We need a bin palletizer with a lifting arm for shops that run honing machines. They bring parts in stacks of bins, and somebody now stands there all shift moving bins by hand. The machine should take the top bin off one dolly, hold it with its floor about 1 m up while a loader works into it from above, then stack it on a second dolly. We'd sell about 40 a year and want to build each for around €15,000, dollies included. The cell brings its own control cabinet and fence.

The bins are standard 600 x 400 carriers: 594 x 396 x 174 mm, nesting 14 mm, with a foot of 568 x 370. Each end has a pocket 130 wide and 20 deep, with its lip 86 above the bin's base. A full bin weighs 25 kg, bin included, and stacks go five high. People push loaded dollies in by hand from one end, no ramp, and they won't be gentle: reckon on 0.5 m/s. Moving a bin from stack to stack should take under 15 s. The halls get up to 40 °C and there's oil mist on everything.

It has to fit 1.1 m wide, 2.0 m long and 2.0 m high, and stay under 450 kg with empty dollies, because that's what our customers' hoists can place. We can bolt it to the floor. You get 400 V three-phase, 1.5 kW at most, and air at 6 bar. If power or air fails, nothing may come down and the bin must stay held. Someone will have to work underneath it for service, so make that safe too.

## Design

**1. What the stack and the floor ask for**

The lowest bin stands on a dolly and the highest is the fifth, 4 × 160 = 640 mm further up. The bin's floor must also be held at about 1 m. The load is 25 kg. A full dolly is about 12 + 5 × 25 = 137 kg, which at 0.5 m/s carries 17 J into whatever stops it.

**2. Two stations in line, one column behind them**

- *Side by side* fails on width. Two dollies 408 wide, plus the 174 that dock, arm and shuttle need beyond the dolly on each side, make 1,164 mm against 1,100.
- *A portal with a post on each side* also fails. Outside a shuttle 968 wide it needs a guide 40 high and a post of perhaps 80 per side, about 1,208 mm, and it doubles the lift hardware.
- *In line*, the stations are 590 apart and one column, 430 x 300, stands behind them. A frame open in the middle comes down round both stacks. The front stays free for the dollies.

The price is an overhang. Shuttle and bin, budgeted at 50 kg, hang 1,030 mm in front of the rails: 490 N × 1.03 m = 505 Nm. With the frame's own weight I estimate 0.8 kNm. Block rows 300 apart turn that into 2.7 kN a row, or about 1.4 kN on each size 25 block.

**3. Arms that pass outside the dock**

Each arm is 12 mm aluminium 6061, 1,160 long, tapering from 155 to 47 deep. At the first 98 mm hole, I = 155³ − 98³ = 2.78 million mm⁴, and half the shuttle and bin load gives 210 Nm and about 6 MPa. The frame's weight and the starts double that, against some 95 MPa of fatigue strength. Strength is ample, so the holes save weight cheaply. Flanges on top carry the shuttle's size 20 rails. The frame is mostly laser-cut plate, milled where pieces seat and along the edges; at 40 a year that needs no tooling.

**4. Lifting without relying on one belt**

The lift travels 1,025 mm. A single screw would leave one nut holding the frame, so I use two AT10 belts, 25 wide, from one shaft.

- Need: frame, shuttle and bin, budgeted at 115 kg, weigh 1,130 N. With 4.6 m/s² of acceleration they need 1,660 N.
- Drive: 3.2 Nm × 25 × 0.9 / 0.0382 m = 1,880 N rated, with peaks limited to 2,900 N. At 3,000 rpm, 120 turns a minute × 240 mm gives 480 mm/s.
- Belt ends: 14 teeth × 184 N = 2,576 N, against 750 N pretension plus at most half the peak, 2,200 N. One belt alone carries 750 + 1,130 = 1,880 N at rest, but 3,650 N at the drive's peak, which is too much. A device that notices a broken belt and limits the drive has to be worked out.
- Holding: the load puts 1.7 Nm on the motor; the spring-applied brake holds 4.5 Nm.

Both belts share one shaft, gearbox and brake, so nobody works under the frame on the brake alone. A 30 mm steel pin goes through the carriage onto a bulkhead in the column. People who push in dollies also reach under the raised frame, so a spring-applied clamp on a lift rail must hold it while they do. Its 1,130 N is only a budget, so the clamp must bear half as much again, 1,700 N. The clamp's size, room and cost have to be worked out.

**5. One belt for the shuttle**

A second belt and a cross shaft would keep both slides level, but cost more. A square tube, 40 x 4, ties the slides together instead, and a single AT5 belt drives the right one. Shuttle and bin need 50 kg × 4.2 m/s² = 210 N; the 400 W motor gives 1.27 × 10 × 0.9 / 0.0247 = 460 N. Each belt end bears 18 × 56 = 1,008 N, against 280 N pretension plus the 560 N peak.

**6. Holding an oily bin**

Friction alone fails. 800 N of clamping on two faces at a coefficient of 0.1 holds 160 N, and the bin weighs 245 N. So four steel fingers reach 15 mm under the lips of the end pockets and carry the bin by shape. The jaws also centre it. A front bar then presses it against two rear pads to stop it swinging. Check valves on the valve terminal trap the air in the cylinders and hoses. A torn hose would still slacken a gripper, so they must move to the cylinders' ports.

Open fingers pass the bin's ends with 10 mm a side, and the rear pads pass with 5. That is room for stacks that stand slightly off: the fifth bin by 1.5 + 4 × 0.5 = 3.5 mm, and 1 mm more sideways.

**7. A dock that places the dolly and takes the blow**

Dock bars stand 622 apart for a 620 dolly. Angled entry plates catch it, and latches or fixed stops with polyurethane buffers stop it. Two buffers share 17 J; at about 8 mm of squeeze each sees 2 × 8.5 / 0.008 = 2.1 kN. I design for 2.2 kN. Inner latches and dolly stops are therefore 12 mm S355, and the inner latches turn on shoulder bolts seated in reamed sockets, which keep bending off the thread.

Plastic bins grow more than steel. At 40 °C a 568 mm foot gains about 1.7 mm, so the dolly's locators leave 3.0 mm in all. The leading castors are fixed and the trailing ones swivel with direction locks.

**8. Cables that follow two motions**

One energy chain beside the column serves the frame, and a smaller one on the left arm serves the shuttle. Hoses and leads cross to the other gripper through the hollow tie bar. Power, signals and air enter low on the column's back.

**Making**

- Welded structure of dock, dollies and column: S235, sawn, or laser-cut and partly folded, then painted. The rail seats are milled after welding and stay bare.
- Frame and shuttle: mostly aluminium plate, laser-cut, milled and drilled. Dowels place the frame's main joints, and the second of two distant dowels sits in a slot, so nothing is reamed at assembly.
- Shafts, ring spacers, idler and locking pin: turned.
- Bought: servos, gearboxes, belts, pulleys, rails, bearings, cylinders, valves, sensors, energy chains, castors and buffers.

**Assembly and service**

1. Fit out the welded base and stand the lower shaft on its take-up bolts.
2. Lower the column over it, then the complete lift drive from above.
3. Thread, clamp and tension the belts through the rear hatches and the front.
4. Set the right lift rail against its shoulder and the left parallel to it.
5. Hang the carriage, then fit the head and the frame.
6. Add the lift's energy chain, then slides, grippers and hoses. Roll in the dollies, fit the latches behind them and set the buffers.

For service, the hatches open the column, a shim retensions the shuttle belt, and the locking pin hangs ready on the head.

**Check against the brief**

- Payload 25 kg: met by drives and belts as worked above; the loaded machine is still to be tested.
- Five bins high: met. The fifth top is at 980 mm, and the raised front bumper clears 1,222 mm.
- Bin floor at 1 m: met; the lift can hold it up to 1,185 mm, and nothing crosses above it.
- Under 15 s: about 8 s by travel and speed; to be tested.
- Size: met. It is 1,752 long and 1,798 high, against 2,000 each, and 968 wide over the side screws, about 980 with cable loops, against 1,100.
- Under 450 kg: met on estimate. The budget is 354 kg with both dollies; a piece-by-piece estimate runs to about 397 kg. To be weighed.
- 400 V and 6 bar: met. Both servos are 400 V types, and the 800 N of clamping is reckoned at 6 bar.
- 1.5 kW: to be tested with all losses. Lift and shuttle move in turn, and the lift's start takes 1,660 N × 0.48 m/s / 0.9 = 0.89 kW at the motor's shaft, with under 0.1 kW at 24 V.
- Power or air failure: brake, check valves and fingers hold, a torn hose apart; to be tested.
- Safe service: missed. The locking pin holds the frame at one height, which is to be tested, but people who push in dollies still reach under a frame that hangs on the brake alone.
- Hand loading at 0.5 m/s without a ramp: the wheels run on the bare floor; the blow is to be tested. Six M12 floor anchors, still to be chosen, must take its 2 × 2.2 kN.
- 40 °C and oil mist: the locators' room and the fingers allow for warm and oily bins. The two optical sensors, and the lift motor in its closed column, are to be tested.
- €15,000: not costed; parts and hours must be priced before release. One column, one shuttle belt, laser-cut plate and catalogue drives serve it.

A latch left open clears the lowered machine by under 5 mm, and switches on the right alone would miss three of the six. So every latch has its switch, on the guide strip below it, and the controller keeps the lift locked until all six are shut. Each side's leads meet in a distributor of their own. A stack started by hand can stand up to 4 mm off centre, but the next bin's foot, with 0.5 mm of play and a 2.5 mm chamfer, finds its way in only within 3. So the second dolly must come in empty, and the machine starts each stack itself. The frame moves in the open and depends on the cell's fence. The fence's door must therefore stop both drives and the grippers' valves and shut the rail clamp for as long as it is open, and after that only a reset from outside the fence may start them again.

The rail clamp is still missing from the model that follows, and your fence door has to be wired to the machine. We can't release it for use until both are done and the torn hose and broken belt are dealt with.

design.py (build123d, millimetres) builds the pieces and their assembly, and ends with product, the parts list, where each made piece names the folder of its shop programs. Its other words: bodies: what moves as one, the first standing still; joins: how the copies of a body hold; joints: a tree, each at 0 in the pose drawn; stops: copies that meet at the end of a range; couples: gears, screws, belts and cables; cables: drawn only; order: each copy with the way it comes from, and how far; show: about six seconds of the product at work; stands: false if it is held, hung or bolted down; mounted: what a wall, door or bench holds; slings: cloth or cord fast to two bodies; carries: the load of its use; yearly: how many are made in a year; spec: the ratings, loads, sizes and flows of such a product; drives: what moves each axis; tools: tool points with their payload. Part 1 of 5:

FILE: design.py
"""Single-column bin palletizer: a frame lifts on the column, and a shuttle on it restacks bins between two dollies."""

import math
from dataclasses import dataclass
from itertools import pairwise

from build123d import *

# The origin lies on the floor, on the centre line. x runs across the machine, y toward the column.

SIDES = (-1, 1)
LEFT, RIGHT, FRONT, BACK, DOWN, UP = (-1, 0, 0), (1, 0, 0), (0, -1, 0), (0, 1, 0), (0, 0, -1), (0, 0, 1)
CUT = Mode.SUBTRACT

LIFT_RANGE = (-885, 140)
TRANSFER_RANGE = (-6, 595)
JAW_STROKE, CLAMP_STROKE, LATCH_SWING = 25, 50, 95
STATION_Y = (-890, -300)

# Bins: the 600 x 400 module
BIN_L, BIN_W, BIN_H, BIN_NEST, BIN_FOOT_INSET = 594, 396, 174, 14, 13
BIN_BELT_Z, BIN_STEP_Z, BIN_LIP_Z, BIN_POCKET_W, BIN_POCKET_DEPTH = 93, 62, 86, 130, 20
BIN_RIBS = ((-268, -220, -186, -120, -87, -18, 18, 87, 120, 186, 220, 268), (268, 220, 186, 120, 87, 10, -43, -81, -119, -159, -201, -257, -277))
BIN_END_RIBS, BIN_DIMPLES, BIN_SLOT_X = (65, 104, 132, 168), (110, 153, 196, 238), 240
BIN_END_DIMPLES = ((0, 145), (41, 145), (101, 112))  # to either side, height
STACK = 4

# Dollies
DOLLY_L, DOLLY_W, ANGLE, ANGLE_T = 620, 408, 30, 4
LOCATOR_L, LOCATOR_T, LOCATOR_PLAY = 60, 10, 1.5  # room on each side of the bin's foot, which swells more than the steel dolly when warm
STRIP_W, STRIP_L, STRIP_T = 60, 400, 12
CASTOR_X, CASTOR_Y, CASTOR_H, CASTOR_TRAIL, WHEEL_D, WHEEL_W = 245, 140, 150, 40, 125, 40
FIXED_CASTOR_Y, FIXED_CASTOR_PLATE, FIXED_CASTOR_BOLT_Y = 120, (50, 100, 4), 38  # the pair that leads into the dock
DECK_Z = CASTOR_H + STRIP_T
BIN_Z = DECK_Z + ANGLE_T

# Base and dock
BASE_W, BASE_Y, BASE_T = 580, (-125, 535), 20
BASE_WINDOWS = ((10, 320, 200), (328, 280, 70))  # y, width, length
FLOOR_RAIL_W, FLOOR_RAIL_Y, FLOOR_RAIL_T, FLARE = 65, (-1210, -70), 25, (26, 10, 70)  # the flare: inside, outside, length
ANCHOR_D, RAIL_ANCHORS_Y, BASE_ANCHOR = 14, (-800, -400), (180, 500)
DOCK_X, DOCK_BAR, DOCK_BAR_L, DOCK_Z, POST_WALL, POST_Y = 331, 40, 450, 167, 3, 200  # dock and dollies are welded on gauges, and leave 1 a side
DOCK_LEAD_IN = (4, 15)  # across, along: at both ends of each dock bar
GUIDE_T, GUIDE_H, GUIDE_Y = 8, 40, (-1156, -63)
ENTRY_L, ENTRY_H, ENTRY_T, ENTRY_CORNER, ENTRY_ANGLE, ENTRY_Y = 60, 165, 12, 20, 35, -1150
ENTRY_RELIEF = 2  # above the guide strip the plate's root stands back, so that a dolly's corner misses it on the way out
LATCH_W, LATCH_L, LATCH_PAD_X, LATCH_PLAY, PIVOT_D, PIVOT_THREAD = 30, 81, 56, 0.2, 12, 14
FRONT_LATCH_T, INNER_LATCH_T = 8, 12  # the inner ones and the dolly stops are run into: a loaded dolly at 0.5 m/s brings 2.2 kN on each, and they bear 3.2
PIVOT_SHOULDER = 30  # an inner latch's bolt stands with its shoulder in a reamed socket in the dock bar, so that its thread is not bent
LATCH_HEEL, LATCH_RELIEF = (22, 9), (30, 48, 1.5)  # the heel's length and width; the relief over the switch: from, to, depth
DISC_SPRING, SPRING_GAP = (12.2, 25, 0.7, 1.6), 1.3  # DIN 2093 C: bore, diameter, thickness, free height. It presses with 400 N, so a latch stays put against 10 N at its tip
STOP_PIN_D, STOP_PIN_L, STOP_PIN_OUT, STOP_PIN_R, STOP_PIN_ANGLE = 6, 20, 8, 19, -45
LATCH_BUFFER, LATCH_STUD = (30, 20), 23  # each is screwed up to the dolly and locked
DOCK_SWITCH, DOLLY_SWITCH_GAP = (14, 26, 30), 5  # on the inner faces of the guide strips
DISTRIBUTOR, DISTRIBUTOR_X, DISTRIBUTOR_Y, DISTRIBUTOR_PITCH = (30, 110, 16), 240, -55, 16
RAIL_BUFFER, HEAD_BUFFER, LARGE_BUFFER = (25, 25), (30, 25), (40, 30)  # diameter, height

# Column
COLUMN_W, COLUMN_Y, COLUMN_D, COLUMN_TOP, SHELL_T = 430, 140, 300, 1775, 4
FLANGE_RING_T, RING_NOTCH, TOP_NOTCH, RING_SCREW_X = 12, (330, 130), 220, 187
COLUMN_Z = BASE_T + FLANGE_RING_T
COLUMN_H, COLUMN_BACK = COLUMN_TOP - COLUMN_Z, COLUMN_Y + COLUMN_D
FOOT_OUTLINE = ((260, COLUMN_Y), (260, 260), (225, 295), (225, 450), (195, 480))  # it stands out, so that its screws are reached from above
RAIL_BAR_W, RAIL_BAR_T = 70, 15
RAIL_SEAT, RAIL_SETTING = 2, 1  # both seats are milled in the welded column; the right rail lies against its shoulder, and the left has room to be set parallel
SHELL_Y = COLUMN_Y + RAIL_BAR_T
DOWEL, COLUMN_DOWEL_Y = (10, 24), 350
BULKHEAD_Z, BULKHEAD_T, TONGUE_W, TONGUE_GUSSET, CABLE_WAY = (618, 1218), 12, 190, 40, (140, 50, 385)
HATCH_Z, HATCH_WINDOW, HATCH_LAP, HATCH_T = (380, 1020, 1520), (330, 380), 20, 1.5
COVER_W, COVER_T, COVER_LIP, COVER_GAP = 234, 2, 14, 2
COVER_NOTCH = (50, 26, 8)  # x, width, height: for the dock's two cables
SLOT_STRIP, SLOT_SCREW_Z = (17, 15, 874), (130, 400)  # two lengths line each slot, and leave 11 of it open: too narrow for a finger
TOP_W, TOP_Y, TOP_T = 450, (130, 455), 15
SOCKET_X, SOCKET_Z, SOCKET_CUTOUT, AIR_X = 90, 110, (86, 36), 0
SOCKET_HOLES = (103, 32)  # the screw pattern of a size 16 B bulkhead housing
GROMMET_Y, GROMMET_Z, GROMMET_D = 348, 1090, 60
LOCK_Z = BULKHEAD_Z[1] + BULKHEAD_T + 15  # the locking pin passes carriage and cover here, and lies on the bulkhead
SWITCH_SIZE, SWITCH_SETTING, LIFT_TRIP = (45, 40, 40), 5, 3  # each sees the lift flag so far beyond the range, and is set in slots
LIFT_FLAG, LIFT_FLAG_SCREW_Z = (3, 71, 60), 10
KEEPER, KEEPER_Y = (70, 10, 50), 305
EARTH_FOOT, EARTH_CARRIAGE, LUG_T, LOCK_WASHER = (-60, 315), (335, 1100), 1.5, (6.4, 11, 0.7)
TIE_HOLE_D, TIE_HOLE_X, TIE_HOLE_Y = 10, (-48, -24, 0, 24, 48), 345  # the cables hang by ties from these holes

# Head and locking pin
HEAD_X, HEAD_Y, HEAD_Z, HEAD_T = (122, 268), 70, 1525, 15
HEAD_H, HEAD_HOLES = COLUMN_TOP - HEAD_Z, ((185, 1746, 13), (185, 1724, 6.6))
HEAD_BLOCK_X, HEAD_BLOCK_W, HEAD_BUFFER_OFFSET = 175, 50, (8, 17.5)
CAP_W, CAP_Y, CAP_T = 544, (64, 118), 12
BRACKET_T, BRACKET_OUTLINE = 12, ((0, 0), (0, 150), (-47, 150), (-137, 135), (-137, 75), (-125, 55), (-47, 0))
PIN_X, PIN_Y, PIN_D, PIN_L, PIN_HEAD = -375, 62, 30, 290, (36, 8)
HOLDER, HOLDER_Z, HOLDER_TAIL = (46, 46, 67), 1595, 67

# Lift drive
LIFT_RAIL_X, LIFT_RAIL_Z, LIFT_BLOCK_Z, RAIL_PITCH = 195, (60, 1500), (1000, 1300), 60
SHAFT_Y, BELT_X = 208, 131
BEARING_BLOCK_X, BEARING_BLOCK, BEARING_AXIS_H, BEARING_LIP = 83, (25, 132, 105), 65, (56, 4)
TAKE_UP, TAKE_UP_TRAVEL = 10, 4.5  # each lower block hangs on two bolts, which draw its belt to 750 N; nuts under it lock it
SHAFT_Z = (BASE_T + TAKE_UP + BEARING_AXIS_H, COLUMN_TOP - BEARING_AXIS_H)
BEARING_6206, BEARING_6001 = (30, 62, 16), (12, 28, 8)
PRESS, BEARING_PRESS, SLIP, LEAD_IN = 0.02, 0.015, 0.03, 0.5
CORNER_R = 1.5  # on the corners of thick plates that a hand meets
SHAFT_D, SHAFT_END_X = 35, 147
SHOULDER_X = BEARING_BLOCK_X + BEARING_BLOCK[0] - BEARING_LIP[1] - BEARING_6206[2]
PULLEY_KEY, DRIVE_KEY = (8, 7, 22, 4), (10, 8, 80, 5)  # DIN 6885 A: width, height, length, depth in the shaft
LIFT_PULLEY_W, END_WASHER = 34, (42, 5)
PULLEY_SPACER = (BEARING_6206[0] + 0.2, 38, BELT_X - LIFT_PULLEY_W / 2 - SHOULDER_X - BEARING_6206[2])
LIFT_PULLEY_FLANGE = 82
LIFT_MOTOR_Z, LIFT_RATIO, TRANSFER_RATIO = 1570, 25, 10
LIFT_GEARBOX, GEARBOX_SLEEVE, GEARBOX_SCREW_PITCH = 120, (50, 128), 80
GEARBOX_SPACER = (SHAFT_D + 0.2, 40, SHOULDER_X - GEARBOX_SLEEVE[1] / 2 - 0.2)
TORQUE_ARM_L, TORQUE_ARM_T, TORQUE_ARM_FOOT, TORQUE_ARM_EYE = 130, 10, 104, 48  # the gearbox rides on the shaft, and the arm takes its 111 Nm as 850 N
TORQUE_BUSH, TORQUE_LUG = (10.2, 25, 20, 24), (25, 50, 90)  # the bush: bore, diameter, outer and inner length
CLAMP_Z, BELT_CLAMP_H, CLAMP_FOOT_W, CLAMP_FILLET, CLAMP_HEAD_W, CLAMP_HEAD_Y = 1210, 280, 24, 2, 50, 157
BLADE_W, BLADE_Y = 7, 134
CLAMP_PLATE_L, CLAMP_PLATE_T, CLAMP_SCREW_X, CLAMP_SCREW_Z = BELT_CLAMP_H / 2, 15, 17, 45  # a clamping plate for 25 AT10 on each end of a belt: fourteen teeth
CLAMP_SETTING, CLAMP_WASHER = 5, (8.4, 16, 1.6)  # each clamp slides half a tooth either way on the carriage, and is locked where the belts share the load

# Carriage
CARRIAGE_Y, CARRIAGE_T = 50, 20
CARRIAGE_OUTLINE = ((320, 0), (320, 140), (372, 160), (372, 186), (230, 245), (230, 405))
BLOCK_SPACER_H = 400
CHAIN_X, CHAIN_Y, CHAIN_Z = 280, 248, 718
CHAIN_BLOCK_Z, CHAIN_BLOCK_H, CHAIN_BRACKET_Z = 1141, 40, 963
CHAIN_BRACKET, CHAIN_BRACKET_T, CHAIN_SCREW_X = (103, 64, 60), 4, 20

# Frame
FRAME_Z, FRAME_H, FLANGE_T = 1100, 155, 15
FRAME_TOP, FRAME_BOTTOM = FRAME_Z + FLANGE_T, FRAME_Z - FRAME_H
WEB_Y, WEB_T, WEB_HOLES, BELT_WINDOW = 30, 20, ((15, 1045, 13), (-187, 1045, 6.6)), (24, 60)
WEB_DOWEL_X = 275
FRAME_PIN, ARM_PIN_Z, FLANGE_PIN_Y = (6, 16), 20, (-1015, -85)  # dowels between web, arms and flanges
PIN_SLOT_PLAY = 1  # the front dowel of each flange and the left ones of web, foot plate and top plate lie in slots, with so much room either way
WEB_DOWEL_DEPTH = DOWEL[1] / 2 + 2
DATUM_PIN_Y, DATUM_PIN_OUT = (-950, -670, -390, -110), 4  # the right transfer rail lies against these pins, and the shuttle sets the left one parallel
ARM_X, ARM_T, ARM_L, ARM_TIP, ARM_HEEL = 372, 12, 1160, 47, 170
ARM_HOLES, ARM_HOLE_LAND = ((63, 98), (180, 98), (284, 65), (379, 65), (464, 48), (542, 48), (620, 48)), 28
FLANGE_X, FLANGE_FRONT, FLANGE_TAIL = (358, 458), -1145, ((458, -85), (390, 0))
FRONT_BAR_W, FRONT_BAR_D = 800, 55
BUMPER_D, BUMPER_L = 40, 792
REAR_FLANGE_D, CABLE_HOLE = 70, (-320, 8, 36)
BOTTOM_BAR, DUCT, DUCT_Y, DUCT_WALL = 20, (570, 40, 25), 26, 2
CLIP_X = (-200, -80, 40, 160, 280)
TRAY_Y, TRAY_Z, TRAY_W, TRAY_H, TRAY_LIP, TRAY_T = -825, 918, 84, 100, 40, 2
TAB_Y, TAB_Z, TAB, TAB_HOLE = -891, 980, (3, 46, 100), (33, 18)
SLIDE_RAIL_X, SLIDE_RAIL_Y, SLIDE_BLOCK_Y = 430, (-970, -90), (-910, -745)
STOP_BLOCK, STOP_GAP = (25, 45, 50), 3  # the buffers meet them so far beyond the range; the loaded shuttle's 6 J squeeze one by 10, and there is room for 15
STOPS = ((-1, -SLIDE_RAIL_X), (-1, SLIDE_RAIL_X), (1, 374))  # end, x: two in front, and one behind on the belt's side

# Transfer axis
PROFILE_X, PROFILE_Z, PROFILE, PROFILE_Y, PORT = 425, 1023, 64, -850, 24
CAVITY_W, CAVITY_FLOOR, GROOVE_PITCH = 34, 5, 12
END_PLATE, END_PLATE_Z = (82, 15), 988
IDLER_Y, IDLER_W, IDLER_FLANGE, AXLE_D = -823, 22, 52, 16
SMALL_WASHER = (20, 2)
IDLER_SPACER = (BEARING_6001[0] + 0.2, AXLE_D, IDLER_W - 2 * BEARING_6001[2])
SHIM_T = 4
BELT_TOP_Z, DRIVE_Y, HOUSING_Y = 1052, 86, WEB_Y + WEB_T + SHIM_T
HOUSING_X, HOUSING, HOUSING_WALL, HOUSING_POCKET, HOUSING_RADIUS, HOUSING_COVER_T, PILOT_D = 394, (52, 66, 100), 12, 56, 8, 2, 40
HOUSING_SCREW_X, HOUSING_SCREW_Z, GEARBOX_CIRCLE = 20, 40, 52
TRANSFER_MOTOR_X, TRANSFER_MOTOR_Y = 362, 144
TRAY_CHAIN_Y, TRAY_CHAIN_END_Y = -890, -558
DOG, DOG_Y, DOG_SCREW_Y = (14, 40, 28), -757, 13  # it passes 2 from the limit switches
TRANSFER_TRIP, PLUG_Y = 1, -5  # the switches trip so far beyond the range, and are set along their groove

# Shuttle
GRIP_Y, SLIDE_T = STATION_Y[0], 12
SLIDE_X, SLIDE_Y, SLIDE_NOSE = (340, 466), (-950, -630), (400, -1060)
SIDE_PLATE_T, SIDE_PLATE_OUTLINE = 12, ((-44, -3), (60, -3), (60, -85), (155, -85), (155, 17), (68, 17), (68, 85), (-44, 85))
SIDE_PLATE_HOLE = (37, 16)
DRIVER_Y, DRIVER, DRIVER_HOLE_X, DRIVER_ROW, DRIVER_PITCH = -780, (68, 100, 15), 11.5, 12, 32
CLAMP_BLOCK, CLAMP_ROWS = (32, 180, 10), 6  # eighteen teeth are clamped on each end of the belt
UPRIGHT_X, UPRIGHT_T, JAW_Z, JAW_CYLINDER_X = (385, 460), 20, 1265, 366
ADAPTER, ADAPTER_Z = (20, 60, 147), 1165
CHEEK_X, CHEEK_T, CHEEK_L, CHEEK_Z, CHEEK_H, CHEEK_SHOULDER, CHEEK_PEAK = BIN_L / 2 + JAW_STROKE, 10, 300, 1131, 184, 124, 70  # shut, the cheeks centre the bin
CHEEK_HOLES, JAW_DOWEL, JAW_DOWEL_Z = ((-132, 92), (-92, 92), (92, 22)), (6, 20), 1295
FINGER_STRIP, FINGER, FINGER_Y = (14, 290, 10), (15, 28), 29
CLAMP_CYLINDER_Y, CLAMP_BAR_Y, CLAMP_BAR_T, CLAMP_BAR_Z, CLAMP_BAR_H = -1060, -1130, 20, 1118, 25
EAR_X, EAR_H, EAR_FILLET = (335, 397), 145, 15
LATCH_WAY_X, LATCH_WAY_R, REAR_STOP_RELIEF = 337, 20, (20, 10)  # clamp bar and rear stops pass over a latch that is left open
TIE_BAR, TIE_BAR_WALL, TIE_BAR_Y, TIE_BAR_L = 40, 4, -651, 890
REAR_STOP_X, REAR_STOP_T, REAR_STOP_Z, REAR_STOP = 335, 12, 1120, ((95, 25), (30, 75), 48)
PAD, PAD_X, PAD_Z = (50, 4, 20), 270, 1132
VALVES, VALVES_X, VALVES_Y, VALVE_SLICES = (74, 120, 62), 423, -765, (-32, -12, 8)
BIN_SENSOR, BIN_SENSOR_X = (32, 20, 11), 150  # it faces plain wall, whichever way round the bin stands
FLAG_X, FLAG_Z, FLAG_T, FLAG_L, FLAG_POST = 458, 1270, 4, 150, 50
FLAG_NECK, FLAG_TOP, FLAG_RISE = 62, 102, 48


@dataclass(frozen=True)
class Guide:
    """Catalogue sizes of a ball rail and its block."""
    rail: tuple  # width, height
    block: tuple  # width, length, height over the seat
    holes: float
    screw: int
    counterbore: float


@dataclass(frozen=True)
class Belt:
    """A toothed belt and its pulley."""
    pitch: int
    teeth: int
    tip_d: float
    width: int
    back: float


@dataclass(frozen=True)
class Servo:
    """Catalogue sizes of a servo motor."""
    frame: int
    length: int
    flange_t: int
    pilot: int
    circle: int
    screw: int
    shaft: tuple
    key: int
    brake: bool


@dataclass(frozen=True)
class Guided:
    """Catalogue sizes of a guided air cylinder."""
    bore: int
    stroke: int
    body: tuple
    rod_d: int
    rod_z: int
    yoke_t: int
    gap: int


@dataclass(frozen=True)
class Chain:
    """Catalogue sizes of an energy chain, and the links in its bend and in its moving and its fixed strand."""
    width: int
    height: int
    radius: int
    pitch: float
    bend: int
    strands: tuple


LIFT_CHAIN, TRAY_CHAIN = Chain(70, 36, 100, 44.5, 7, (10, 6)), Chain(60, 30, 56, 35, 5, (4, 10))
GUIDE_25, GUIDE_20 = Guide((23, 22), (48, 84, 40), 35, 6, 9), Guide((20, 15.5), (42, 70, 28), 32, 5, 8.5)
AT10, AT5 = Belt(10, 24, 74.6, 25, 2), Belt(5, 31, 48.1, 16, 1.5)
LIFT_SERVO, TRANSFER_SERVO = Servo(80, 190, 10, 70, 90, 6, (19, 35), 6, True), Servo(60, 120, 8, 50, 70, 5, (14, 30), 5, False)
JAW_CYLINDER, CLAMP_CYLINDER = Guided(25, JAW_STROKE, (93, 42, 94), 12, 32, 12, 2), Guided(32, CLAMP_STROKE, (100, 60, 110), 16, 39, 15, 5)
FITTING_MOUTH = (0, 20, 19)
PORT_D, PORT_PITCH, PORT_DEPTH, PORTS_X = 9.7, 0.907, 7, (-18, -78)  # G 1/8

CARRIAGE_BACK = CARRIAGE_Y + CARRIAGE_T
LIFT_RAIL_Y = COLUMN_Y + RAIL_SEAT
LIFT_BLOCK_FACE = LIFT_RAIL_Y - GUIDE_25.block[2]
GUIDE_TOP, GUIDE_FACE = DOCK_Z - LATCH_W / 2, DOCK_X - DOCK_BAR / 2 - GUIDE_T
PIVOT_SOCKET = PIVOT_SHOULDER - INNER_LATCH_T - SPRING_GAP
BELT_BACK_Y = SHAFT_Y - AT10.tip_d / 2 - AT10.back - 0.1
PULLEY_Z = BELT_TOP_Z - AT5.tip_d / 2 - AT5.back - 0.1
SLIDE_Z = FRAME_TOP + GUIDE_20.block[2]
SLIDE_TOP = SLIDE_Z + SLIDE_T
CLAMP_CYLINDER_Z = SLIDE_TOP + CLAMP_CYLINDER.body[2] / 2
DRIVER_Z = BELT_TOP_Z + CLAMP_BLOCK[2]
CLAMP_ROW_Y = [DRIVER_Y + DRIVER_ROW + k * DRIVER_PITCH for k in range(CLAMP_ROWS)]
PAD_GAP = TIE_BAR_Y - TIE_BAR / 2 - REAR_STOP_T - PAD[1] - GRIP_Y - BIN_W / 2  # the rear pads pass down behind a bin with this room
UPRIGHT_Y = GRIP_Y + JAW_CYLINDER.body[1] / 2
TIE_BAR_FACE = TIE_BAR_Y - TIE_BAR / 2
ARM_OUTSIDE = ARM_X + ARM_T / 2
CHAIN_FACES = tuple(CHAIN_Y + s * (LIFT_CHAIN.radius + LIFT_CHAIN.height / 2) for s in SIDES)
TRAY_CHAIN_Z = (TRAY_Z + TRAY_T + DRIVER_Z) / 2


# ---------------------------------------------------------------- where the pieces lie

def shifted(x, y, z):
    """A left and a right place, both the same way round."""
    return [Pos(s * x, y, z) for s in SIDES]


def turned(x, y, z):
    """A left and a right place; the left one is turned about z."""
    return [Pos(-x, y, z) * Rot(0, 0, 180), Pos(x, y, z)]


def facing(point, way):
    """A place whose z axis points that way."""
    return Location(Plane(point, z_dir=way))


BASE_AT = Pos(0, 0, 0)
FLOOR_RAIL_AT = shifted(BASE_W / 2, FLOOR_RAIL_Y[1], 0)
POST_AT = [at for y in STATION_Y for s in SIDES for at in shifted(DOCK_X, y + s * POST_Y, FLOOR_RAIL_T)]
DOCK_BAR_AT = [at for y in STATION_Y for at in turned(DOCK_X, y, DOCK_Z)]
GUIDE_AT = shifted(GUIDE_FACE + GUIDE_T / 2, GUIDE_Y[0], GUIDE_TOP)
ENTRY_AT = [Pos(s * (GUIDE_FACE + GUIDE_T + ENTRY_T / 2 * math.cos(math.radians(ENTRY_ANGLE))), ENTRY_Y, FLOOR_RAIL_T) * Rot(0, 0, s * ENTRY_ANGLE - 90) for s in SIDES]
# The ends of the dock bars as (side, y, way out): six carry latches, the last two the rear dolly's stops.
BAR_ENDS = [(s, y + end * DOCK_BAR_L / 2, end) for y in STATION_Y for end in SIDES for s in SIDES]
LATCH_T = [FRONT_LATCH_T] * 2 + [INNER_LATCH_T] * 6
LATCH_AT = [Pos(s * DOCK_X, y + end * t / 2, DOCK_Z) * Rot(0, 0, 90 - 90 * s) for t, (s, y, end) in zip(LATCH_T, BAR_ENDS)]
PIVOT_AT = [facing((s * DOCK_X, y, DOCK_Z), (0, end, 0)) for s, y, end in BAR_ENDS[:6]]
STOP_PIN_SPOT = (STOP_PIN_R * math.cos(math.radians(STOP_PIN_ANGLE)), STOP_PIN_R * math.sin(math.radians(STOP_PIN_ANGLE)))
STOP_PIN_AT = [facing((s * (DOCK_X + STOP_PIN_SPOT[0]), y + end * STOP_PIN_OUT, DOCK_Z + STOP_PIN_SPOT[1]), (0, -end, 0)) for s, y, end in BAR_ENDS[:6]]
DISC_SPRING_AT = [at * Pos(0, 0, t + (SPRING_GAP - DISC_SPRING[3]) / 2) for at, t in zip(PIVOT_AT, LATCH_T)]
LATCH_PAD_AT = [facing((s * (DOCK_X - LATCH_PAD_X), y - end * ((DOCK_BAR_L - DOLLY_W) / 2 - LATCH_BUFFER[1]), DOCK_Z), (0, -end, 0)) for s, y, end in BAR_ENDS]
LATCH_NUT_AT = [facing((s * (DOCK_X - LATCH_PAD_X), y + end * t, DOCK_Z), (0, end, 0)) for t, (s, y, end) in zip(LATCH_T, BAR_ENDS)]
LATCH_SWITCH_AT = [at for latch in LATCH_AT[1:6:2] for at in turned(GUIDE_FACE, latch.position.Y, GUIDE_TOP)]
DOLLY_SWITCH_AT = [Pos(GUIDE_FACE, y, DECK_Z - DOLLY_SWITCH_GAP) for y in STATION_Y]
DOCK_SWITCH_AT = {s: sorted([at for at in LATCH_SWITCH_AT + DOLLY_SWITCH_AT if s * at.position.X > 0], key=lambda at: at.position.Y) for s in SIDES}
DISTRIBUTOR_AT = shifted(DISTRIBUTOR_X, DISTRIBUTOR_Y, BASE_T)
FOOT_BUFFER_AT = shifted(LIFT_RAIL_X, CARRIAGE_Y + CARRIAGE_T / 2, BASE_T)

LONG_ANGLE_AT = [Pos(0, y, DECK_Z) * Rot(0, 0, a) * Pos(0, -DOLLY_W / 2) for y in STATION_Y for a in (0, 180)]
SHORT_ANGLE_AT = [Pos(0, y, DECK_Z) * Rot(0, 0, a) * Pos(0, -DOLLY_L / 2) for y in STATION_Y for a in (-90, 90)]
STRIP_AT = [at for y in STATION_Y for at in shifted(CASTOR_X, y, CASTOR_H)]
LOCATOR_AT = [Pos(0, y, BIN_Z + LOCATOR_T / 2) * Rot(*turn) * Pos(DOLLY_L / 2 - ANGLE_T, DOLLY_W / 2 - ANGLE_T) for y in STATION_Y for turn in ((180, 0, 0), (0, 0, 180), (0, 0, 0), (0, 180, 0))]
CASTOR_AT = [at * Pos(0, -CASTOR_Y) for at in STRIP_AT]
FIXED_CASTOR_AT = [at * Pos(0, FIXED_CASTOR_Y) for at in STRIP_AT]
WHEEL_OFFSET, FIXED_WHEEL_OFFSET = ((0, -trail, WHEEL_D / 2 - CASTOR_H) for trail in (CASTOR_TRAIL, 0))
WHEEL_AT = [at * Pos(WHEEL_OFFSET) for at in CASTOR_AT] + [at * Pos(FIXED_WHEEL_OFFSET) for at in FIXED_CASTOR_AT]
BIN_AT = [Pos(0, STATION_Y[0], BIN_Z) * Rot(0, 0, 180)] + [Pos(0, STATION_Y[1], BIN_Z + k * (BIN_H - BIN_NEST)) * Rot(0, 0, 180 * (k == STACK - 1)) for k in range(STACK)]

FOOT_AT, SHELL_AT = Pos(0, SHELL_Y, BASE_T), Pos(0, SHELL_Y, COLUMN_Z)
RAIL_BAR_AT = shifted((COLUMN_W - RAIL_BAR_W) / 2, COLUMN_Y + RAIL_BAR_T / 2, COLUMN_Z)
TOP_FLANGE_AT = Pos(0, SHELL_Y, COLUMN_TOP - FLANGE_RING_T)
BULKHEAD_AT = [Pos(0, SHELL_Y, z) for z in BULKHEAD_Z]
TOP_AT = Pos(0, SHAFT_Y, COLUMN_TOP)
FOOT_DOWEL_AT, TOP_DOWEL_AT = (shifted(RING_SCREW_X, COLUMN_DOWEL_Y, z) for z in (BASE_T, COLUMN_TOP))
COVER_AT = Pos(0, COLUMN_Y, BASE_T + COVER_GAP)
SLOT_STRIP_Z = [BASE_T + k * (COLUMN_TOP - BASE_T) / 4 for k in (1, 3)]
SLOT_STRIP_AT = [at for z in SLOT_STRIP_Z for at in turned(COLUMN_W / 2 - RAIL_BAR_W, COLUMN_Y + RAIL_BAR_T / 2, z)]
KEEPER_AT = Pos(0, KEEPER_Y, BULKHEAD_Z[1] + BULKHEAD_T)
EARTH_AT = [facing((*EARTH_FOOT, COLUMN_Z), UP), facing((EARTH_CARRIAGE[0], CARRIAGE_BACK, EARTH_CARRIAGE[1]), BACK)]
HATCH_AT = [Pos(0, COLUMN_BACK, z) for z in HATCH_Z]
SOCKET_AT = shifted(SOCKET_X, COLUMN_BACK, SOCKET_Z)
AIR_INLET_AT = facing((AIR_X, COLUMN_BACK, SOCKET_Z), BACK)
GROMMET_AT = facing((COLUMN_W / 2, GROMMET_Y, GROMMET_Z), RIGHT)
SWITCH_Z = [CLAMP_Z + end + s * (LIFT_TRIP + LIFT_FLAG[2] / 2) for s, end in zip(SIDES, LIFT_RANGE)]
SWITCH_AT = [Pos(SHELL_T - COLUMN_W / 2, SHAFT_Y, z) for z in SWITCH_Z]
HEAD_AT = turned(HEAD_X[0], HEAD_Y + HEAD_T / 2, HEAD_Z)
HEAD_BLOCK_AT = turned(HEAD_BLOCK_X, (HEAD_Y + HEAD_T + COLUMN_Y) / 2, HEAD_Z)
HEAD_BUFFER_AT = [at * Rot(180, 0, 0) for at in shifted(HEAD_BLOCK_X + HEAD_BUFFER_OFFSET[0], HEAD_BLOCK_AT[1].position.Y - HEAD_BUFFER_OFFSET[1], HEAD_Z)]
CAP_AT = Pos(0, CAP_Y[0], COLUMN_TOP)
BRACKET_AT = Pos(-COLUMN_W / 2, HEAD_Y, HEAD_Z)
HOLDER_AT = Pos(PIN_X, PIN_Y, HOLDER_Z)
PIN_AT = HOLDER_AT * Pos(0, 0, HOLDER[2])

SHAFT_AT = [Pos(0, SHAFT_Y, z) for z in SHAFT_Z]
SHAFT_ENDS = [shaft * Rot(0, 0, 90 - 90 * s) for shaft in SHAFT_AT for s in SIDES]
BEARING_BLOCK_AT = [end * Pos(BEARING_BLOCK_X, 0, 0) * Rot(180 * (k > 1), 0, 0) for k, end in enumerate(SHAFT_ENDS)]
ALONG_X = Rot(0, 90, 0)
TORQUE_ARM_AT = SHAFT_AT[1] * Pos(LIFT_GEARBOX / 2, 0, 0)
TORQUE_BUSH_AT = TORQUE_ARM_AT * Pos(TORQUE_ARM_T / 2, TORQUE_ARM_L, 0) * ALONG_X
TORQUE_LUG_AT = Pos((LIFT_GEARBOX + TORQUE_ARM_T - TORQUE_BUSH[3] - TORQUE_LUG[0]) / 2, SHAFT_Y + TORQUE_ARM_L, COLUMN_TOP)
LIFT_MOTOR_AT = Pos(0, SHAFT_Y, LIFT_MOTOR_Z)
LIFT_BELT_AT = shifted(BELT_X, SHAFT_Y, sum(SHAFT_Z) / 2)
LIFT_RAIL_AT = [at * Rot(90, 0, 0) for at in shifted(LIFT_RAIL_X, LIFT_RAIL_Y, sum(LIFT_RAIL_Z) / 2)]
LIFT_BLOCK_AT = [at * Rot(90, 0, 0) for z in LIFT_BLOCK_Z for at in shifted(LIFT_RAIL_X, LIFT_RAIL_Y, z)]
BELT_CLAMP_AT = [Pos(s * BELT_X, CARRIAGE_BACK, CLAMP_Z) * Rot(0, 90 - 90 * s, 0) for s in SIDES]
CLAMP_PLATE_Z = [CLAMP_Z + s * CLAMP_PLATE_L / 2 for s in SIDES]
LIFT_CLAMP_PLATE_AT = [at * Rot(-90, 0, 0) for z in CLAMP_PLATE_Z for at in shifted(BELT_X, BELT_BACK_Y, z)]
LIFT_FLAG_AT = Pos(-BELT_X - CLAMP_HEAD_W / 2, CLAMP_HEAD_Y, CLAMP_Z)
BLOCK_SPACER_AT = shifted(LIFT_RAIL_X, CARRIAGE_BACK, sum(LIFT_BLOCK_Z) / 2)
CARRIAGE_AT = Pos(0, CARRIAGE_BACK, FRAME_BOTTOM)
CHAIN_BLOCK_AT = Pos(CHAIN_X, CARRIAGE_BACK, CHAIN_BLOCK_Z)
CHAIN_BRACKET_AT = Pos(COLUMN_W / 2, CHAIN_FACES[1], CHAIN_BRACKET_Z)
CHAIN_AT = Pos(CHAIN_X, CHAIN_Y, CHAIN_Z)

WEB_AT = Pos(0, WEB_Y + WEB_T, FRAME_Z)
FRAME_DOWEL_AT = [facing((s * WEB_DOWEL_X, CARRIAGE_Y, FRAME_Z - FRAME_H / 2), FRONT) for s in SIDES]
ARM_AT = shifted(ARM_X, WEB_Y, FRAME_Z)
FLANGE_AT = dict(zip(SIDES, ARM_AT))
ARM_PIN_AT = [facing((s * ARM_X, WEB_Y, FRAME_Z - FRAME_H / 2 + z * ARM_PIN_Z), FRONT) for s in SIDES for z in SIDES]
FLANGE_PIN_AT = [Pos(s * ARM_X, y, FRAME_Z) for s in SIDES for y in FLANGE_PIN_Y]
DATUM_PIN_AT = [Pos(SLIDE_RAIL_X - (GUIDE_20.rail[0] + FRAME_PIN[0]) / 2, y, FRAME_TOP) for y in DATUM_PIN_Y]
FRONT_BAR_AT = Pos(0, FLANGE_FRONT, FRAME_Z)
BUMPER_AT = FRONT_BAR_AT * Pos(0, -FRONT_BAR_D)
BOTTOM_BAR_AT = Pos(0, WEB_Y, FRAME_BOTTOM)
DUCT_AT = Pos(0, DUCT_Y, FRAME_TOP)
CLIP_AT = [Pos(x, WEB_Y - BOTTOM_BAR / 2, FRAME_BOTTOM + BOTTOM_BAR) for x in CLIP_X]
TRAY_AT = Pos(-ARM_OUTSIDE, TRAY_Y, TRAY_Z)
TRAY_CHAIN_AT = Pos(-PROFILE_X, TRAY_CHAIN_Y, TRAY_CHAIN_Z) * Rot(-90, 0, 0)
TAB_AT = Pos(-ARM_OUTSIDE, TAB_Y, TAB_Z)
TIP_SENSOR_AT = Pos(-ARM_OUTSIDE, WEB_Y - ARM_L + 25, FRAME_Z - ARM_TIP)
SLIDE_RAIL_AT = shifted(SLIDE_RAIL_X, sum(SLIDE_RAIL_Y) / 2, FRAME_TOP)
SLIDE_BLOCK_AT = [Pos(s * SLIDE_RAIL_X, y, FRAME_TOP) for s in SIDES for y in SLIDE_BLOCK_Y]
STOP_BLOCK_AT = [Pos(x, SLIDE_Y[end > 0] + TRANSFER_RANGE[end > 0] + end * (RAIL_BUFFER[1] + STOP_GAP + STOP_BLOCK[1] / 2), FRAME_TOP) for end, x in STOPS]
RAIL_BUFFER_AT = [facing((x, SLIDE_Y[end > 0], SLIDE_Z + SLIDE_T / 2), (0, end, 0)) for end, x in STOPS]
PROFILE_AT = Pos(PROFILE_X, PROFILE_Y, PROFILE_Z)
IDLER_AT = Pos(PROFILE_X, IDLER_Y, PULLEY_Z) * ALONG_X
HOUSING_AT = Pos(HOUSING_X, DRIVE_Y, PULLEY_Z)
HOUSING_SHIM_AT = Pos(HOUSING_X, HOUSING_Y, PULLEY_Z)
HOUSING_COVER_AT = HOUSING_AT * Pos(HOUSING[0], 0, 0)
TRANSFER_PULLEY_AT = Pos(PROFILE_X, DRIVE_Y, PULLEY_Z)
TRANSFER_MOTOR_AT = Pos(TRANSFER_MOTOR_X, TRANSFER_MOTOR_Y, PULLEY_Z) * Rot(90, 0, 0)
TRANSFER_BELT_AT = Pos(PROFILE_X, (IDLER_Y + DRIVE_Y) / 2, PULLEY_Z) * Rot(90, 0, 0)
LIMIT_AT = [Pos(PROFILE_X + PROFILE / 2, DOG_Y + travel + end * (DOG[1] / 2 + TRANSFER_TRIP), PULLEY_Z + GROOVE_PITCH) for end, travel in zip(SIDES, TRANSFER_RANGE)]
PLUG_AT = [Pos(PROFILE_X + PROFILE / 2, PLUG_Y, PULLEY_Z + s * GROOVE_PITCH) for s in SIDES]

SLIDE_AT = dict(zip(SIDES, shifted(SLIDE_RAIL_X, GRIP_Y, SLIDE_Z)))
SIDE_PLATE_AT = shifted(SLIDE_X[1] + SIDE_PLATE_T / 2, GRIP_Y, SLIDE_Z)
DRIVER_AT = turned(SLIDE_X[1], DRIVER_Y, DRIVER_Z)
CLAMP_BLOCK_AT = Pos(PROFILE_X, sum(CLAMP_ROW_Y) / CLAMP_ROWS, BELT_TOP_Z)
DOG_AT = Pos(SLIDE_X[1] + SIDE_PLATE_T / 2, DOG_Y, SLIDE_Z + min(z for _, z in SIDE_PLATE_OUTLINE))
UPRIGHT_AT = turned(UPRIGHT_X[0], UPRIGHT_Y + UPRIGHT_T / 2, SLIDE_TOP)
JAW_CYLINDER_AT = [at * Rot(0, 0, 180) for at in turned(JAW_CYLINDER_X, GRIP_Y, JAW_Z)]
CLAMP_CYLINDER_AT = [at * Rot(0, 0, -90) for at in shifted(JAW_CYLINDER_X, CLAMP_CYLINDER_Y, CLAMP_CYLINDER_Z)]
PORT_AT = [at * Pos(x, 0, kind.body[2] / 2) for kind, places in ((JAW_CYLINDER, JAW_CYLINDER_AT), (CLAMP_CYLINDER, CLAMP_CYLINDER_AT)) for at in places for x in PORTS_X]
FITTING_AT = [Pos(at.position) * Rot(0, 0, turn) for at, turn in zip(PORT_AT, (0, 0, 0, -90, 90, 90, -90, -90))]
ADAPTER_AT = turned(CHEEK_X + CHEEK_T, GRIP_Y, ADAPTER_Z)
CHEEK_AT = turned(CHEEK_X, GRIP_Y, CHEEK_Z)
JAW_DOWEL_AT = [facing((s * (CHEEK_X + 1), GRIP_Y, JAW_DOWEL_Z), (s, 0, 0)) for s in SIDES]
CLAMP_BAR_AT = Pos(0, CLAMP_BAR_Y, CLAMP_BAR_Z)
TIE_BAR_AT = Pos(0, TIE_BAR_Y, SLIDE_TOP + TIE_BAR / 2)
REAR_STOP_AT = turned(REAR_STOP_X, TIE_BAR_FACE - REAR_STOP_T / 2, REAR_STOP_Z)
PAD_AT = shifted(PAD_X, CLAMP_BAR_Y + PAD[1] / 2, PAD_Z) + shifted(PAD_X, TIE_BAR_FACE - REAR_STOP_T - PAD[1] / 2, PAD_Z)
BIN_SENSOR_AT = Pos(BIN_SENSOR_X, TIE_BAR_Y, SLIDE_TOP + TIE_BAR)
VALVES_AT = Pos(VALVES_X, VALVES_Y, SLIDE_TOP)
FLAG_AT = Pos(FLAG_X, UPRIGHT_Y + UPRIGHT_T, FLAG_Z)


# ---------------------------------------------------------------- screws

# All but the earth and the levelling screws go in with medium-strength threadlocker.
PITCH = {4: 0.7, 5: 0.8, 6: 1, 8: 1.25, 10: 1.5, 12: 1.75}
CLEARANCE = {4: 4.5, 5: 5.5, 6: 6.6, 8: 9, 10: 11, 12: 13.5}
COUNTERBORE = {4: 8, 5: 10, 6: 11, 8: 15, 10: 18}
STANDARD = {"Screw": "ISO4762", "Button screw": "ISO7380", "Bolt": "ISO4017"}
HEADS = {  # diameter or width across flats, height, key
    "Screw": {4: (7, 4, 3), 5: (8.5, 5, 4), 6: (10, 6, 5), 8: (13, 8, 6), 10: (16, 10, 8), 12: (18, 12, 10)},
    "Button screw": {4: (7.6, 2.2, 2.5), 5: (9.5, 2.75, 3), 6: (10.5, 3.3, 4)},
    "Bolt": {8: (13, 5.3, 0), 10: (16, 6.4, 0), 12: (18, 7.5, 0)},
}
SCREW_PLACES = {}


class Screws:
    """A pattern of like screws. Each spot lies on the outer face, from which the head looks that way;
    the tapped piece begins grip below the face, and the head bears sunk below it."""

    def __init__(self, d, length, way, spots, grip, sunk=0, head="Screw"):
        self.d, self.length, self.way, self.grip, self.sunk = d, length, way, grip, sunk
        self.name = f"{head} M{d}x{length}"
        self.faces = [facing(spot, way) for spot in spots]
        places = SCREW_PLACES.setdefault(self.name, [])
        self.copies = [f"{self.name}-{len(places) + k + 1}" for k in range(len(spots))]
        places += [face * Pos(0, 0, -sunk) for face in self.faces]
        self.thread = length + sunk - grip + 2 * PITCH[d]


def grid(xs, ys, zs):
    """Every point with these coordinates; a single number stands for itself."""
    xs, ys, zs = ([v] if isinstance(v, (int, float)) else list(v) for v in (xs, ys, zs))
    return [(x, y, z) for x in xs for y in ys for z in zs]


def both(*values, about=0):
    """Each value to either side of about."""
    return [about + s * v for v in values for s in SIDES]


def row(limits, pitch):
    """As many places as fit between the limits at that pitch, centred."""
    count = int((limits[1] - limits[0] - 20) // pitch) + 1
    return [sum(limits) / 2 + (k - (count - 1) / 2) * pitch for k in range(count)]


def on_circle(d):
    """Half the side of a square of four holes on that bolt circle."""
    return d / 2 * math.cos(math.pi / 4)


def sided(make):
    return {s: make(s) for s in SIDES}


# Base, dock and column
BASE_LEVELLERS = Screws(12, 35, UP, grid(both(245), 505, 35), 35 - BASE_T, head="Bolt")
RAIL_LEVELLERS = Screws(12, 35, UP, grid(both(DOCK_X - 6), (-1040, -230), 35), 35 - FLOOR_RAIL_T, head="Bolt")
DOCK_SWITCH_SCREWS = sided(lambda s: Screws(4, 20, (-s, 0, 0), [(at * Pos(-DOCK_SWITCH[0], y, -20)).position for at in DOCK_SWITCH_AT[s] for y in both(8)], DOCK_SWITCH[0]))
DISTRIBUTOR_SCREWS = Screws(4, 25, UP, grid(both(DISTRIBUTOR_X), both(DISTRIBUTOR[1] / 2 - 7, about=DISTRIBUTOR_Y), BASE_T + DISTRIBUTOR[2]), DISTRIBUTOR[2])
CASTOR_BOLTS = [Screws(8, 16, DOWN, [(at * Pos(0, y, -FIXED_CASTOR_PLATE[2])).position for at in FIXED_CASTOR_AT[k:k + 2] for y in both(FIXED_CASTOR_BOLT_Y)], FIXED_CASTOR_PLATE[2], head="Bolt") for k in (0, 2)]
DOLLY_STOP_SCREWS = Screws(10, 30, BACK, grid(both(DOCK_X), BAR_ENDS[-1][1] + INNER_LATCH_T, DOCK_Z), INNER_LATCH_T)
FOOT_SCREWS = Screws(12, 30, UP, [(s * x, y, COLUMN_Z) for s in SIDES for x, y in ((240, 165), (240, 240), (165, 462), (55, 462))], FLANGE_RING_T)
TOP_SCREWS = Screws(8, 25, UP, grid(both(RING_SCREW_X), (185, 300, 410), COLUMN_TOP + TOP_T), TOP_T)
BEARING_SCREW_X, BEARING_SCREW_Y = both(BEARING_BLOCK_X + BEARING_BLOCK[0] / 2), both(44, about=SHAFT_Y)
LOWER_BEARING_SCREWS = Screws(10, 130, UP, grid(BEARING_SCREW_X, BEARING_SCREW_Y, BASE_T + TAKE_UP + BEARING_BLOCK[2]), BEARING_BLOCK[2] + TAKE_UP, head="Bolt")
UPPER_BEARING_SCREWS = Screws(10, 120, DOWN, grid(BEARING_SCREW_X, BEARING_SCREW_Y, COLUMN_TOP - BEARING_BLOCK[2]), BEARING_BLOCK[2])
PULLEY_SCREWS = [sided(lambda s: Screws(10, 25, (s, 0, 0), [(s * (BELT_X + LIFT_PULLEY_W / 2 + END_WASHER[1]), SHAFT_Y, z)], BELT_X + LIFT_PULLEY_W / 2 + END_WASHER[1] - SHAFT_END_X, head="Bolt")) for z in SHAFT_Z]
GEARBOX_SCREWS = Screws(8, 25, RIGHT, grid(LIFT_GEARBOX / 2 + TORQUE_ARM_T, both(GEARBOX_SCREW_PITCH / 2, about=SHAFT_Y), both(GEARBOX_SCREW_PITCH / 2, about=SHAFT_Z[1])), TORQUE_ARM_T)
TORQUE_BUSH_SCREW = Screws(10, 45, RIGHT, [(TORQUE_BUSH_AT * Pos(0, 0, TORQUE_BUSH[3] / 2)).position], TORQUE_BUSH[3])
TORQUE_LUG_SCREWS = Screws(8, 30, UP, [(TORQUE_LUG_AT * Pos(0, y, TOP_T)).position for y in both(14)], TOP_T)
LIFT_MOTOR_SCREWS = Screws(6, 20, DOWN, grid(both(on_circle(LIFT_SERVO.circle)), both(on_circle(LIFT_SERVO.circle), about=SHAFT_Y), LIFT_MOTOR_Z - LIFT_SERVO.flange_t), LIFT_SERVO.flange_t)
COVER_END_SCREWS = Screws(5, 10, FRONT, grid(BEARING_SCREW_X, COLUMN_Y, (BASE_T + TAKE_UP + 20, COLUMN_TOP - 20)), COVER_T, head="Button screw")
COVER_MID_SCREWS = Screws(5, 10, FRONT, grid(both(70), COLUMN_Y, [z + BULKHEAD_T / 2 for z in BULKHEAD_Z]), COVER_T, head="Button screw")
HATCH_SCREWS = Screws(4, 6, BACK, [p for z in HATCH_Z for p in grid(both((HATCH_WINDOW[0] + HATCH_LAP) / 2), COLUMN_BACK + HATCH_T, both(HATCH_WINDOW[1] / 2 - 30, about=z))], HATCH_T, head="Button screw")
SOCKET_SCREWS = Screws(4, 10, BACK, [p for x in both(SOCKET_X) for p in grid(both(SOCKET_HOLES[0] / 2, about=x), COLUMN_BACK + 5, both(SOCKET_HOLES[1] / 2, about=SOCKET_Z))], 5)
SWITCH_SCREWS = Screws(5, 12, LEFT, [(-COLUMN_W / 2, at.position.Y + 8, z) for at in SWITCH_AT for z in both(11, about=at.position.Z)], SHELL_T, head="Button screw")
SLOT_SCREWS = sided(lambda s: Screws(5, 20, (-s, 0, 0), grid(s * (COLUMN_W / 2 - RAIL_BAR_W - SLOT_STRIP[0]), COLUMN_Y + RAIL_BAR_T / 2, [z for c in SLOT_STRIP_Z for z in both(*SLOT_SCREW_Z, about=c)]), SLOT_STRIP[0], 5.5))
EARTH_SCREWS = [Screws(6, 12, way, [(at * Pos(0, 0, LUG_T + LOCK_WASHER[2])).position], LUG_T + LOCK_WASHER[2]) for at, way in zip(EARTH_AT, (UP, BACK))]
LIFT_RAIL_SCREWS = Screws(6, 25, FRONT, grid(both(LIFT_RAIL_X), LIFT_RAIL_Y - GUIDE_25.rail[1], row(LIFT_RAIL_Z, RAIL_PITCH)), GUIDE_25.rail[1], GUIDE_25.counterbore)
HEAD_SCREWS = Screws(10, 80, FRONT, grid(both(168), HEAD_Y, (1560, 1668, 1716)), COLUMN_Y - HEAD_Y)

CAP_SCREWS = Screws(8, 25, UP, grid(both(134, 196, 258), HEAD_Y + HEAD_T / 2, COLUMN_TOP + CAP_T), CAP_T)
BRACKET_SCREWS = Screws(8, 25, FRONT, grid(-237, HEAD_Y - BRACKET_T, (1566, 1660)), BRACKET_T)
BRACKET_SLOPE = [(BRACKET_AT * Pos(x, -BRACKET_T / 2, z)).position for x, z in BRACKET_OUTLINE[-2:]]
BRACKET_EDGE_SCREWS = Screws(6, 10, tuple(Vector(BACK).cross(BRACKET_SLOPE[1] - BRACKET_SLOPE[0]).normalized()), [BRACKET_SLOPE[0] + (BRACKET_SLOPE[1] - BRACKET_SLOPE[0]) * k / 6 for k in (1, 3, 5)], 0)
HOLDER_SCREWS = Screws(8, 25, FRONT, [(-330, HEAD_Y - BRACKET_T, 1630), (-298, HEAD_Y - BRACKET_T, 1608)], BRACKET_T)
CHAIN_BRACKET_SCREWS = Screws(4, 10, RIGHT, grid(COLUMN_W / 2 + CHAIN_BRACKET_T, both(11, about=CHAIN_FACES[1] + 40), both(20, about=CHAIN_BRACKET_Z)), CHAIN_BRACKET_T)
CHAIN_FOOT_SCREWS = Screws(6, 10, BACK, grid(both(CHAIN_SCREW_X, about=CHAIN_X), CHAIN_FACES[1] + CHAIN_BRACKET_T, CHAIN_BRACKET_Z), CHAIN_BRACKET_T)

# Carriage, frame and transfer axis
LIFT_BLOCK_SCREWS = Screws(6, 50, FRONT, [p for at in LIFT_BLOCK_AT for p in grid(both(GUIDE_25.holes / 2, about=at.position.X), CARRIAGE_Y, both(GUIDE_25.holes / 2, about=at.position.Z))], LIFT_BLOCK_FACE - CARRIAGE_Y, 9)
BELT_CLAMP_SCREWS = Screws(8, 40, FRONT, grid(both(BELT_X), CARRIAGE_Y - CLAMP_WASHER[2], (CLAMP_Z, *both(CLAMP_SCREW_Z, about=CLAMP_Z))), CARRIAGE_T + CLAMP_WASHER[2])
CARRIAGE_PLUGS = Screws(8, 16, FRONT, grid(both(71, 97), CARRIAGE_Y, CLAMP_Z - CLAMP_SCREW_Z), 0)  # they shut the threads by which the carriage is slung
LIFT_FLAG_SCREWS = Screws(5, 12, LEFT, grid(LIFT_FLAG_AT.position.X - LIFT_FLAG[0], (CLAMP_HEAD_Y + BELT_BACK_Y) / 2, both(LIFT_FLAG_SCREW_Z, about=CLAMP_Z)), LIFT_FLAG[0], head="Button screw")
LIFT_BELT_SCREWS = Screws(8, 25, BACK, grid([x for c in both(BELT_X) for x in both(CLAMP_SCREW_X, about=c)], BELT_BACK_Y + CLAMP_PLATE_T, [z for c in CLAMP_PLATE_Z for z in both(CLAMP_SCREW_Z, about=c)]), CLAMP_PLATE_T)
CHAIN_HEAD_SCREWS = Screws(6, 80, FRONT, grid(both(CHAIN_SCREW_X, about=CHAIN_X), CARRIAGE_Y, CHAIN_BLOCK_Z), CHAIN_FACES[0] - CARRIAGE_Y, 7)
WEB_SCREWS = Screws(10, 35, BACK, grid(both(*both(25, about=WEB_DOWEL_X)), CARRIAGE_BACK, (FRAME_BOTTOM + 35, FRAME_Z - 30)), CARRIAGE_T)
ARM_SCREWS = Screws(6, 30, BACK, grid(both(ARM_X), WEB_Y + WEB_T, both(42, 62, about=FRAME_Z - FRAME_H / 2)), WEB_T, 7)
BOTTOM_BAR_SCREWS = Screws(6, 25, BACK, grid(both(120, 340), WEB_Y + WEB_T, FRAME_BOTTOM + BOTTOM_BAR / 2), WEB_T, 7)
FLANGE_SCREWS = Screws(6, 20, UP, grid(both(ARM_X), row((WEB_Y - ARM_L, WEB_Y), 155), FRAME_TOP), FLANGE_T, 7)
BEAM_SCREWS = Screws(6, 20, UP, grid((0, *both(170, 340)), WEB_Y + WEB_T / 2, FRAME_TOP), FLANGE_T, 7)
FRONT_BAR_SCREWS = Screws(6, 60, FRONT, grid(both(368, 388), FLANGE_FRONT - FRONT_BAR_D, FRAME_Z + FLANGE_T / 2), FRONT_BAR_D, 7)
DUCT_SCREWS = Screws(4, 10, UP, grid((0, *both(240)), DUCT_Y - 12, FRAME_TOP + DUCT_WALL), DUCT_WALL, head="Button screw")
CLIP_SCREWS = Screws(4, 10, UP, [(at * Pos(8, 0, 2)).position for at in CLIP_AT], 2, head="Button screw")
SLIDE_RAIL_SCREWS = Screws(5, 16, UP, grid(both(SLIDE_RAIL_X), row((SLIDE_RAIL_Y[0] + 10, SLIDE_RAIL_Y[1] - 10), RAIL_PITCH), FRAME_TOP + GUIDE_20.rail[1]), GUIDE_20.rail[1], GUIDE_20.counterbore)
STOP_BLOCK_SCREWS = Screws(8, 55, UP, [(at * Pos(0, y, STOP_BLOCK[2])).position for at in STOP_BLOCK_AT for y in both(10)], STOP_BLOCK[2], 8.5)
TRAY_SCREWS = Screws(5, 8, LEFT, [(-ARM_OUTSIDE - TRAY_T, y, z) for y, z in ((-550, 1006), (-390, 995), (-215, 975), (-92, 968))], TRAY_T, head="Button screw")
TAB_SCREWS = Screws(5, 8, LEFT, grid(-ARM_OUTSIDE - TAB[0], both(12, about=TAB_Y), TAB_Z + TAB[2] - 15), TAB[0], head="Button screw")
TIP_SENSOR_SCREWS = Screws(4, 16, LEFT, grid(-ARM_OUTSIDE - 11, TIP_SENSOR_AT.position.Y, both(8, about=FRAME_Z - ARM_TIP + 18)), 11)
TRAY_CHAIN_SCREWS = Screws(4, 8, DOWN, grid(both(DRIVER_HOLE_X, about=-PROFILE_X), TRAY_CHAIN_END_Y, TRAY_Z), TRAY_T, head="Button screw")
PROFILE_REAR_SCREWS = Screws(6, 30, BACK, grid(both(PORT, about=PROFILE_X), WEB_Y + WEB_T, both(PORT, about=PROFILE_Z)), WEB_T, 7)
PROFILE_FRONT_SCREWS = Screws(6, 25, FRONT, grid(both(PORT, about=PROFILE_X), PROFILE_Y - END_PLATE[1], both(PORT, about=PROFILE_Z)), END_PLATE[1], 6.5)
END_PLATE_SCREWS = Screws(6, 20, UP, grid((396, 449), PROFILE_Y - END_PLATE[1] / 2, FRAME_TOP), FLANGE_T, 7)
AXLE_SCREW = Screws(5, 12, RIGHT, [(PROFILE_X + PROFILE / 2 + SMALL_WASHER[1], IDLER_Y, PULLEY_Z)], SMALL_WASHER[1] + 1, head="Button screw")
HOUSING_SCREWS = Screws(6, 80, BACK, grid(HOUSING_X + HOUSING_SCREW_X, HOUSING_Y + HOUSING[1], both(HOUSING_SCREW_Z, about=PULLEY_Z)), HOUSING[1] + SHIM_T, 7)
HOUSING_COVER_SCREWS = Screws(4, 10, RIGHT, grid(HOUSING_X + HOUSING[0] + HOUSING_COVER_T, both(22, about=DRIVE_Y), both(HOUSING_SCREW_Z, about=PULLEY_Z)), HOUSING_COVER_T, head="Button screw")
TRANSFER_GEARBOX_SCREWS = Screws(5, 20, RIGHT, grid(HOUSING_X + HOUSING_WALL, both(on_circle(GEARBOX_CIRCLE), about=DRIVE_Y), both(on_circle(GEARBOX_CIRCLE), about=PULLEY_Z)), HOUSING_WALL)
TRANSFER_MOTOR_SCREWS = Screws(5, 16, BACK, grid(both(on_circle(TRANSFER_SERVO.circle), about=TRANSFER_MOTOR_X), TRANSFER_MOTOR_Y + TRANSFER_SERVO.flange_t, both(on_circle(TRANSFER_SERVO.circle), about=PULLEY_Z)), TRANSFER_SERVO.flange_t)
TRANSFER_PULLEY_SCREW = Screws(5, 12, RIGHT, [(PROFILE_X + IDLER_W / 2 + SMALL_WASHER[1], DRIVE_Y, PULLEY_Z)], SMALL_WASHER[1] + 0.5)

# Shuttle and grippers
SLIDE_BLOCK_SCREWS = sided(lambda s: Screws(5, 12, UP, [p for y in SLIDE_BLOCK_Y for p in grid(both(GUIDE_20.holes / 2, about=s * SLIDE_RAIL_X), both(GUIDE_20.holes / 2, about=y), SLIDE_TOP)], SLIDE_T, 5.5))
UPRIGHT_SCREWS = sided(lambda s: Screws(8, 20, DOWN, grid(both(22, about=s * sum(UPRIGHT_X) / 2), UPRIGHT_Y + UPRIGHT_T / 2, SLIDE_Z), SLIDE_T, 6))
CLAMP_CYLINDER_SCREWS = sided(lambda s: Screws(6, 16, DOWN, grid(both(17, about=s * JAW_CYLINDER_X), both(30, about=CLAMP_CYLINDER_Y + CLAMP_CYLINDER.body[0] / 2), SLIDE_Z), SLIDE_T, 6.5))
JAW_CYLINDER_SCREWS = sided(lambda s: Screws(6, 55, FRONT, grid((s * 408, s * 432), GRIP_Y - JAW_CYLINDER.body[1] / 2, both(19, about=JAW_Z)), JAW_CYLINDER.body[1]))
SIDE_PLATE_SCREWS = sided(lambda s: Screws(6, 25, (s, 0, 0), grid(s * (SLIDE_X[1] + SIDE_PLATE_T), (-910, -810, -745), SLIDE_Z + SLIDE_T / 2), SIDE_PLATE_T))
DRIVER_SCREWS = sided(lambda s: Screws(6, 25, (s, 0, 0), grid(s * (SLIDE_X[1] + SIDE_PLATE_T), both(25, about=DRIVER_Y), DRIVER_Z + DRIVER[2] / 2), SIDE_PLATE_T))
TRANSFER_BELT_SCREWS = Screws(4, 35, UP, grid(both(DRIVER_HOLE_X, about=PROFILE_X), CLAMP_ROW_Y[:2], DRIVER_Z + DRIVER[2]), DRIVER[2] + CLAMP_BLOCK[2])
BELT_TAIL_SCREWS = Screws(4, 20, UP, grid(both(DRIVER_HOLE_X, about=PROFILE_X), CLAMP_ROW_Y[2:], DRIVER_Z), CLAMP_BLOCK[2])
CHAIN_DRIVER_SCREWS = Screws(4, 20, UP, grid(both(DRIVER_HOLE_X, about=-PROFILE_X), CLAMP_ROW_Y[0], DRIVER_Z + DRIVER[2]), DRIVER[2])
DOG_SCREWS = Screws(5, 40, DOWN, [(DOG_AT * Pos(0, y, -DOG[2])).position for y in both(DOG_SCREW_Y)], DOG[2])
TIE_BAR_SCREWS = Screws(6, 16, UP, grid(both(365, 425), TIE_BAR_Y, SLIDE_TOP + TIE_BAR_WALL), TIE_BAR_WALL)
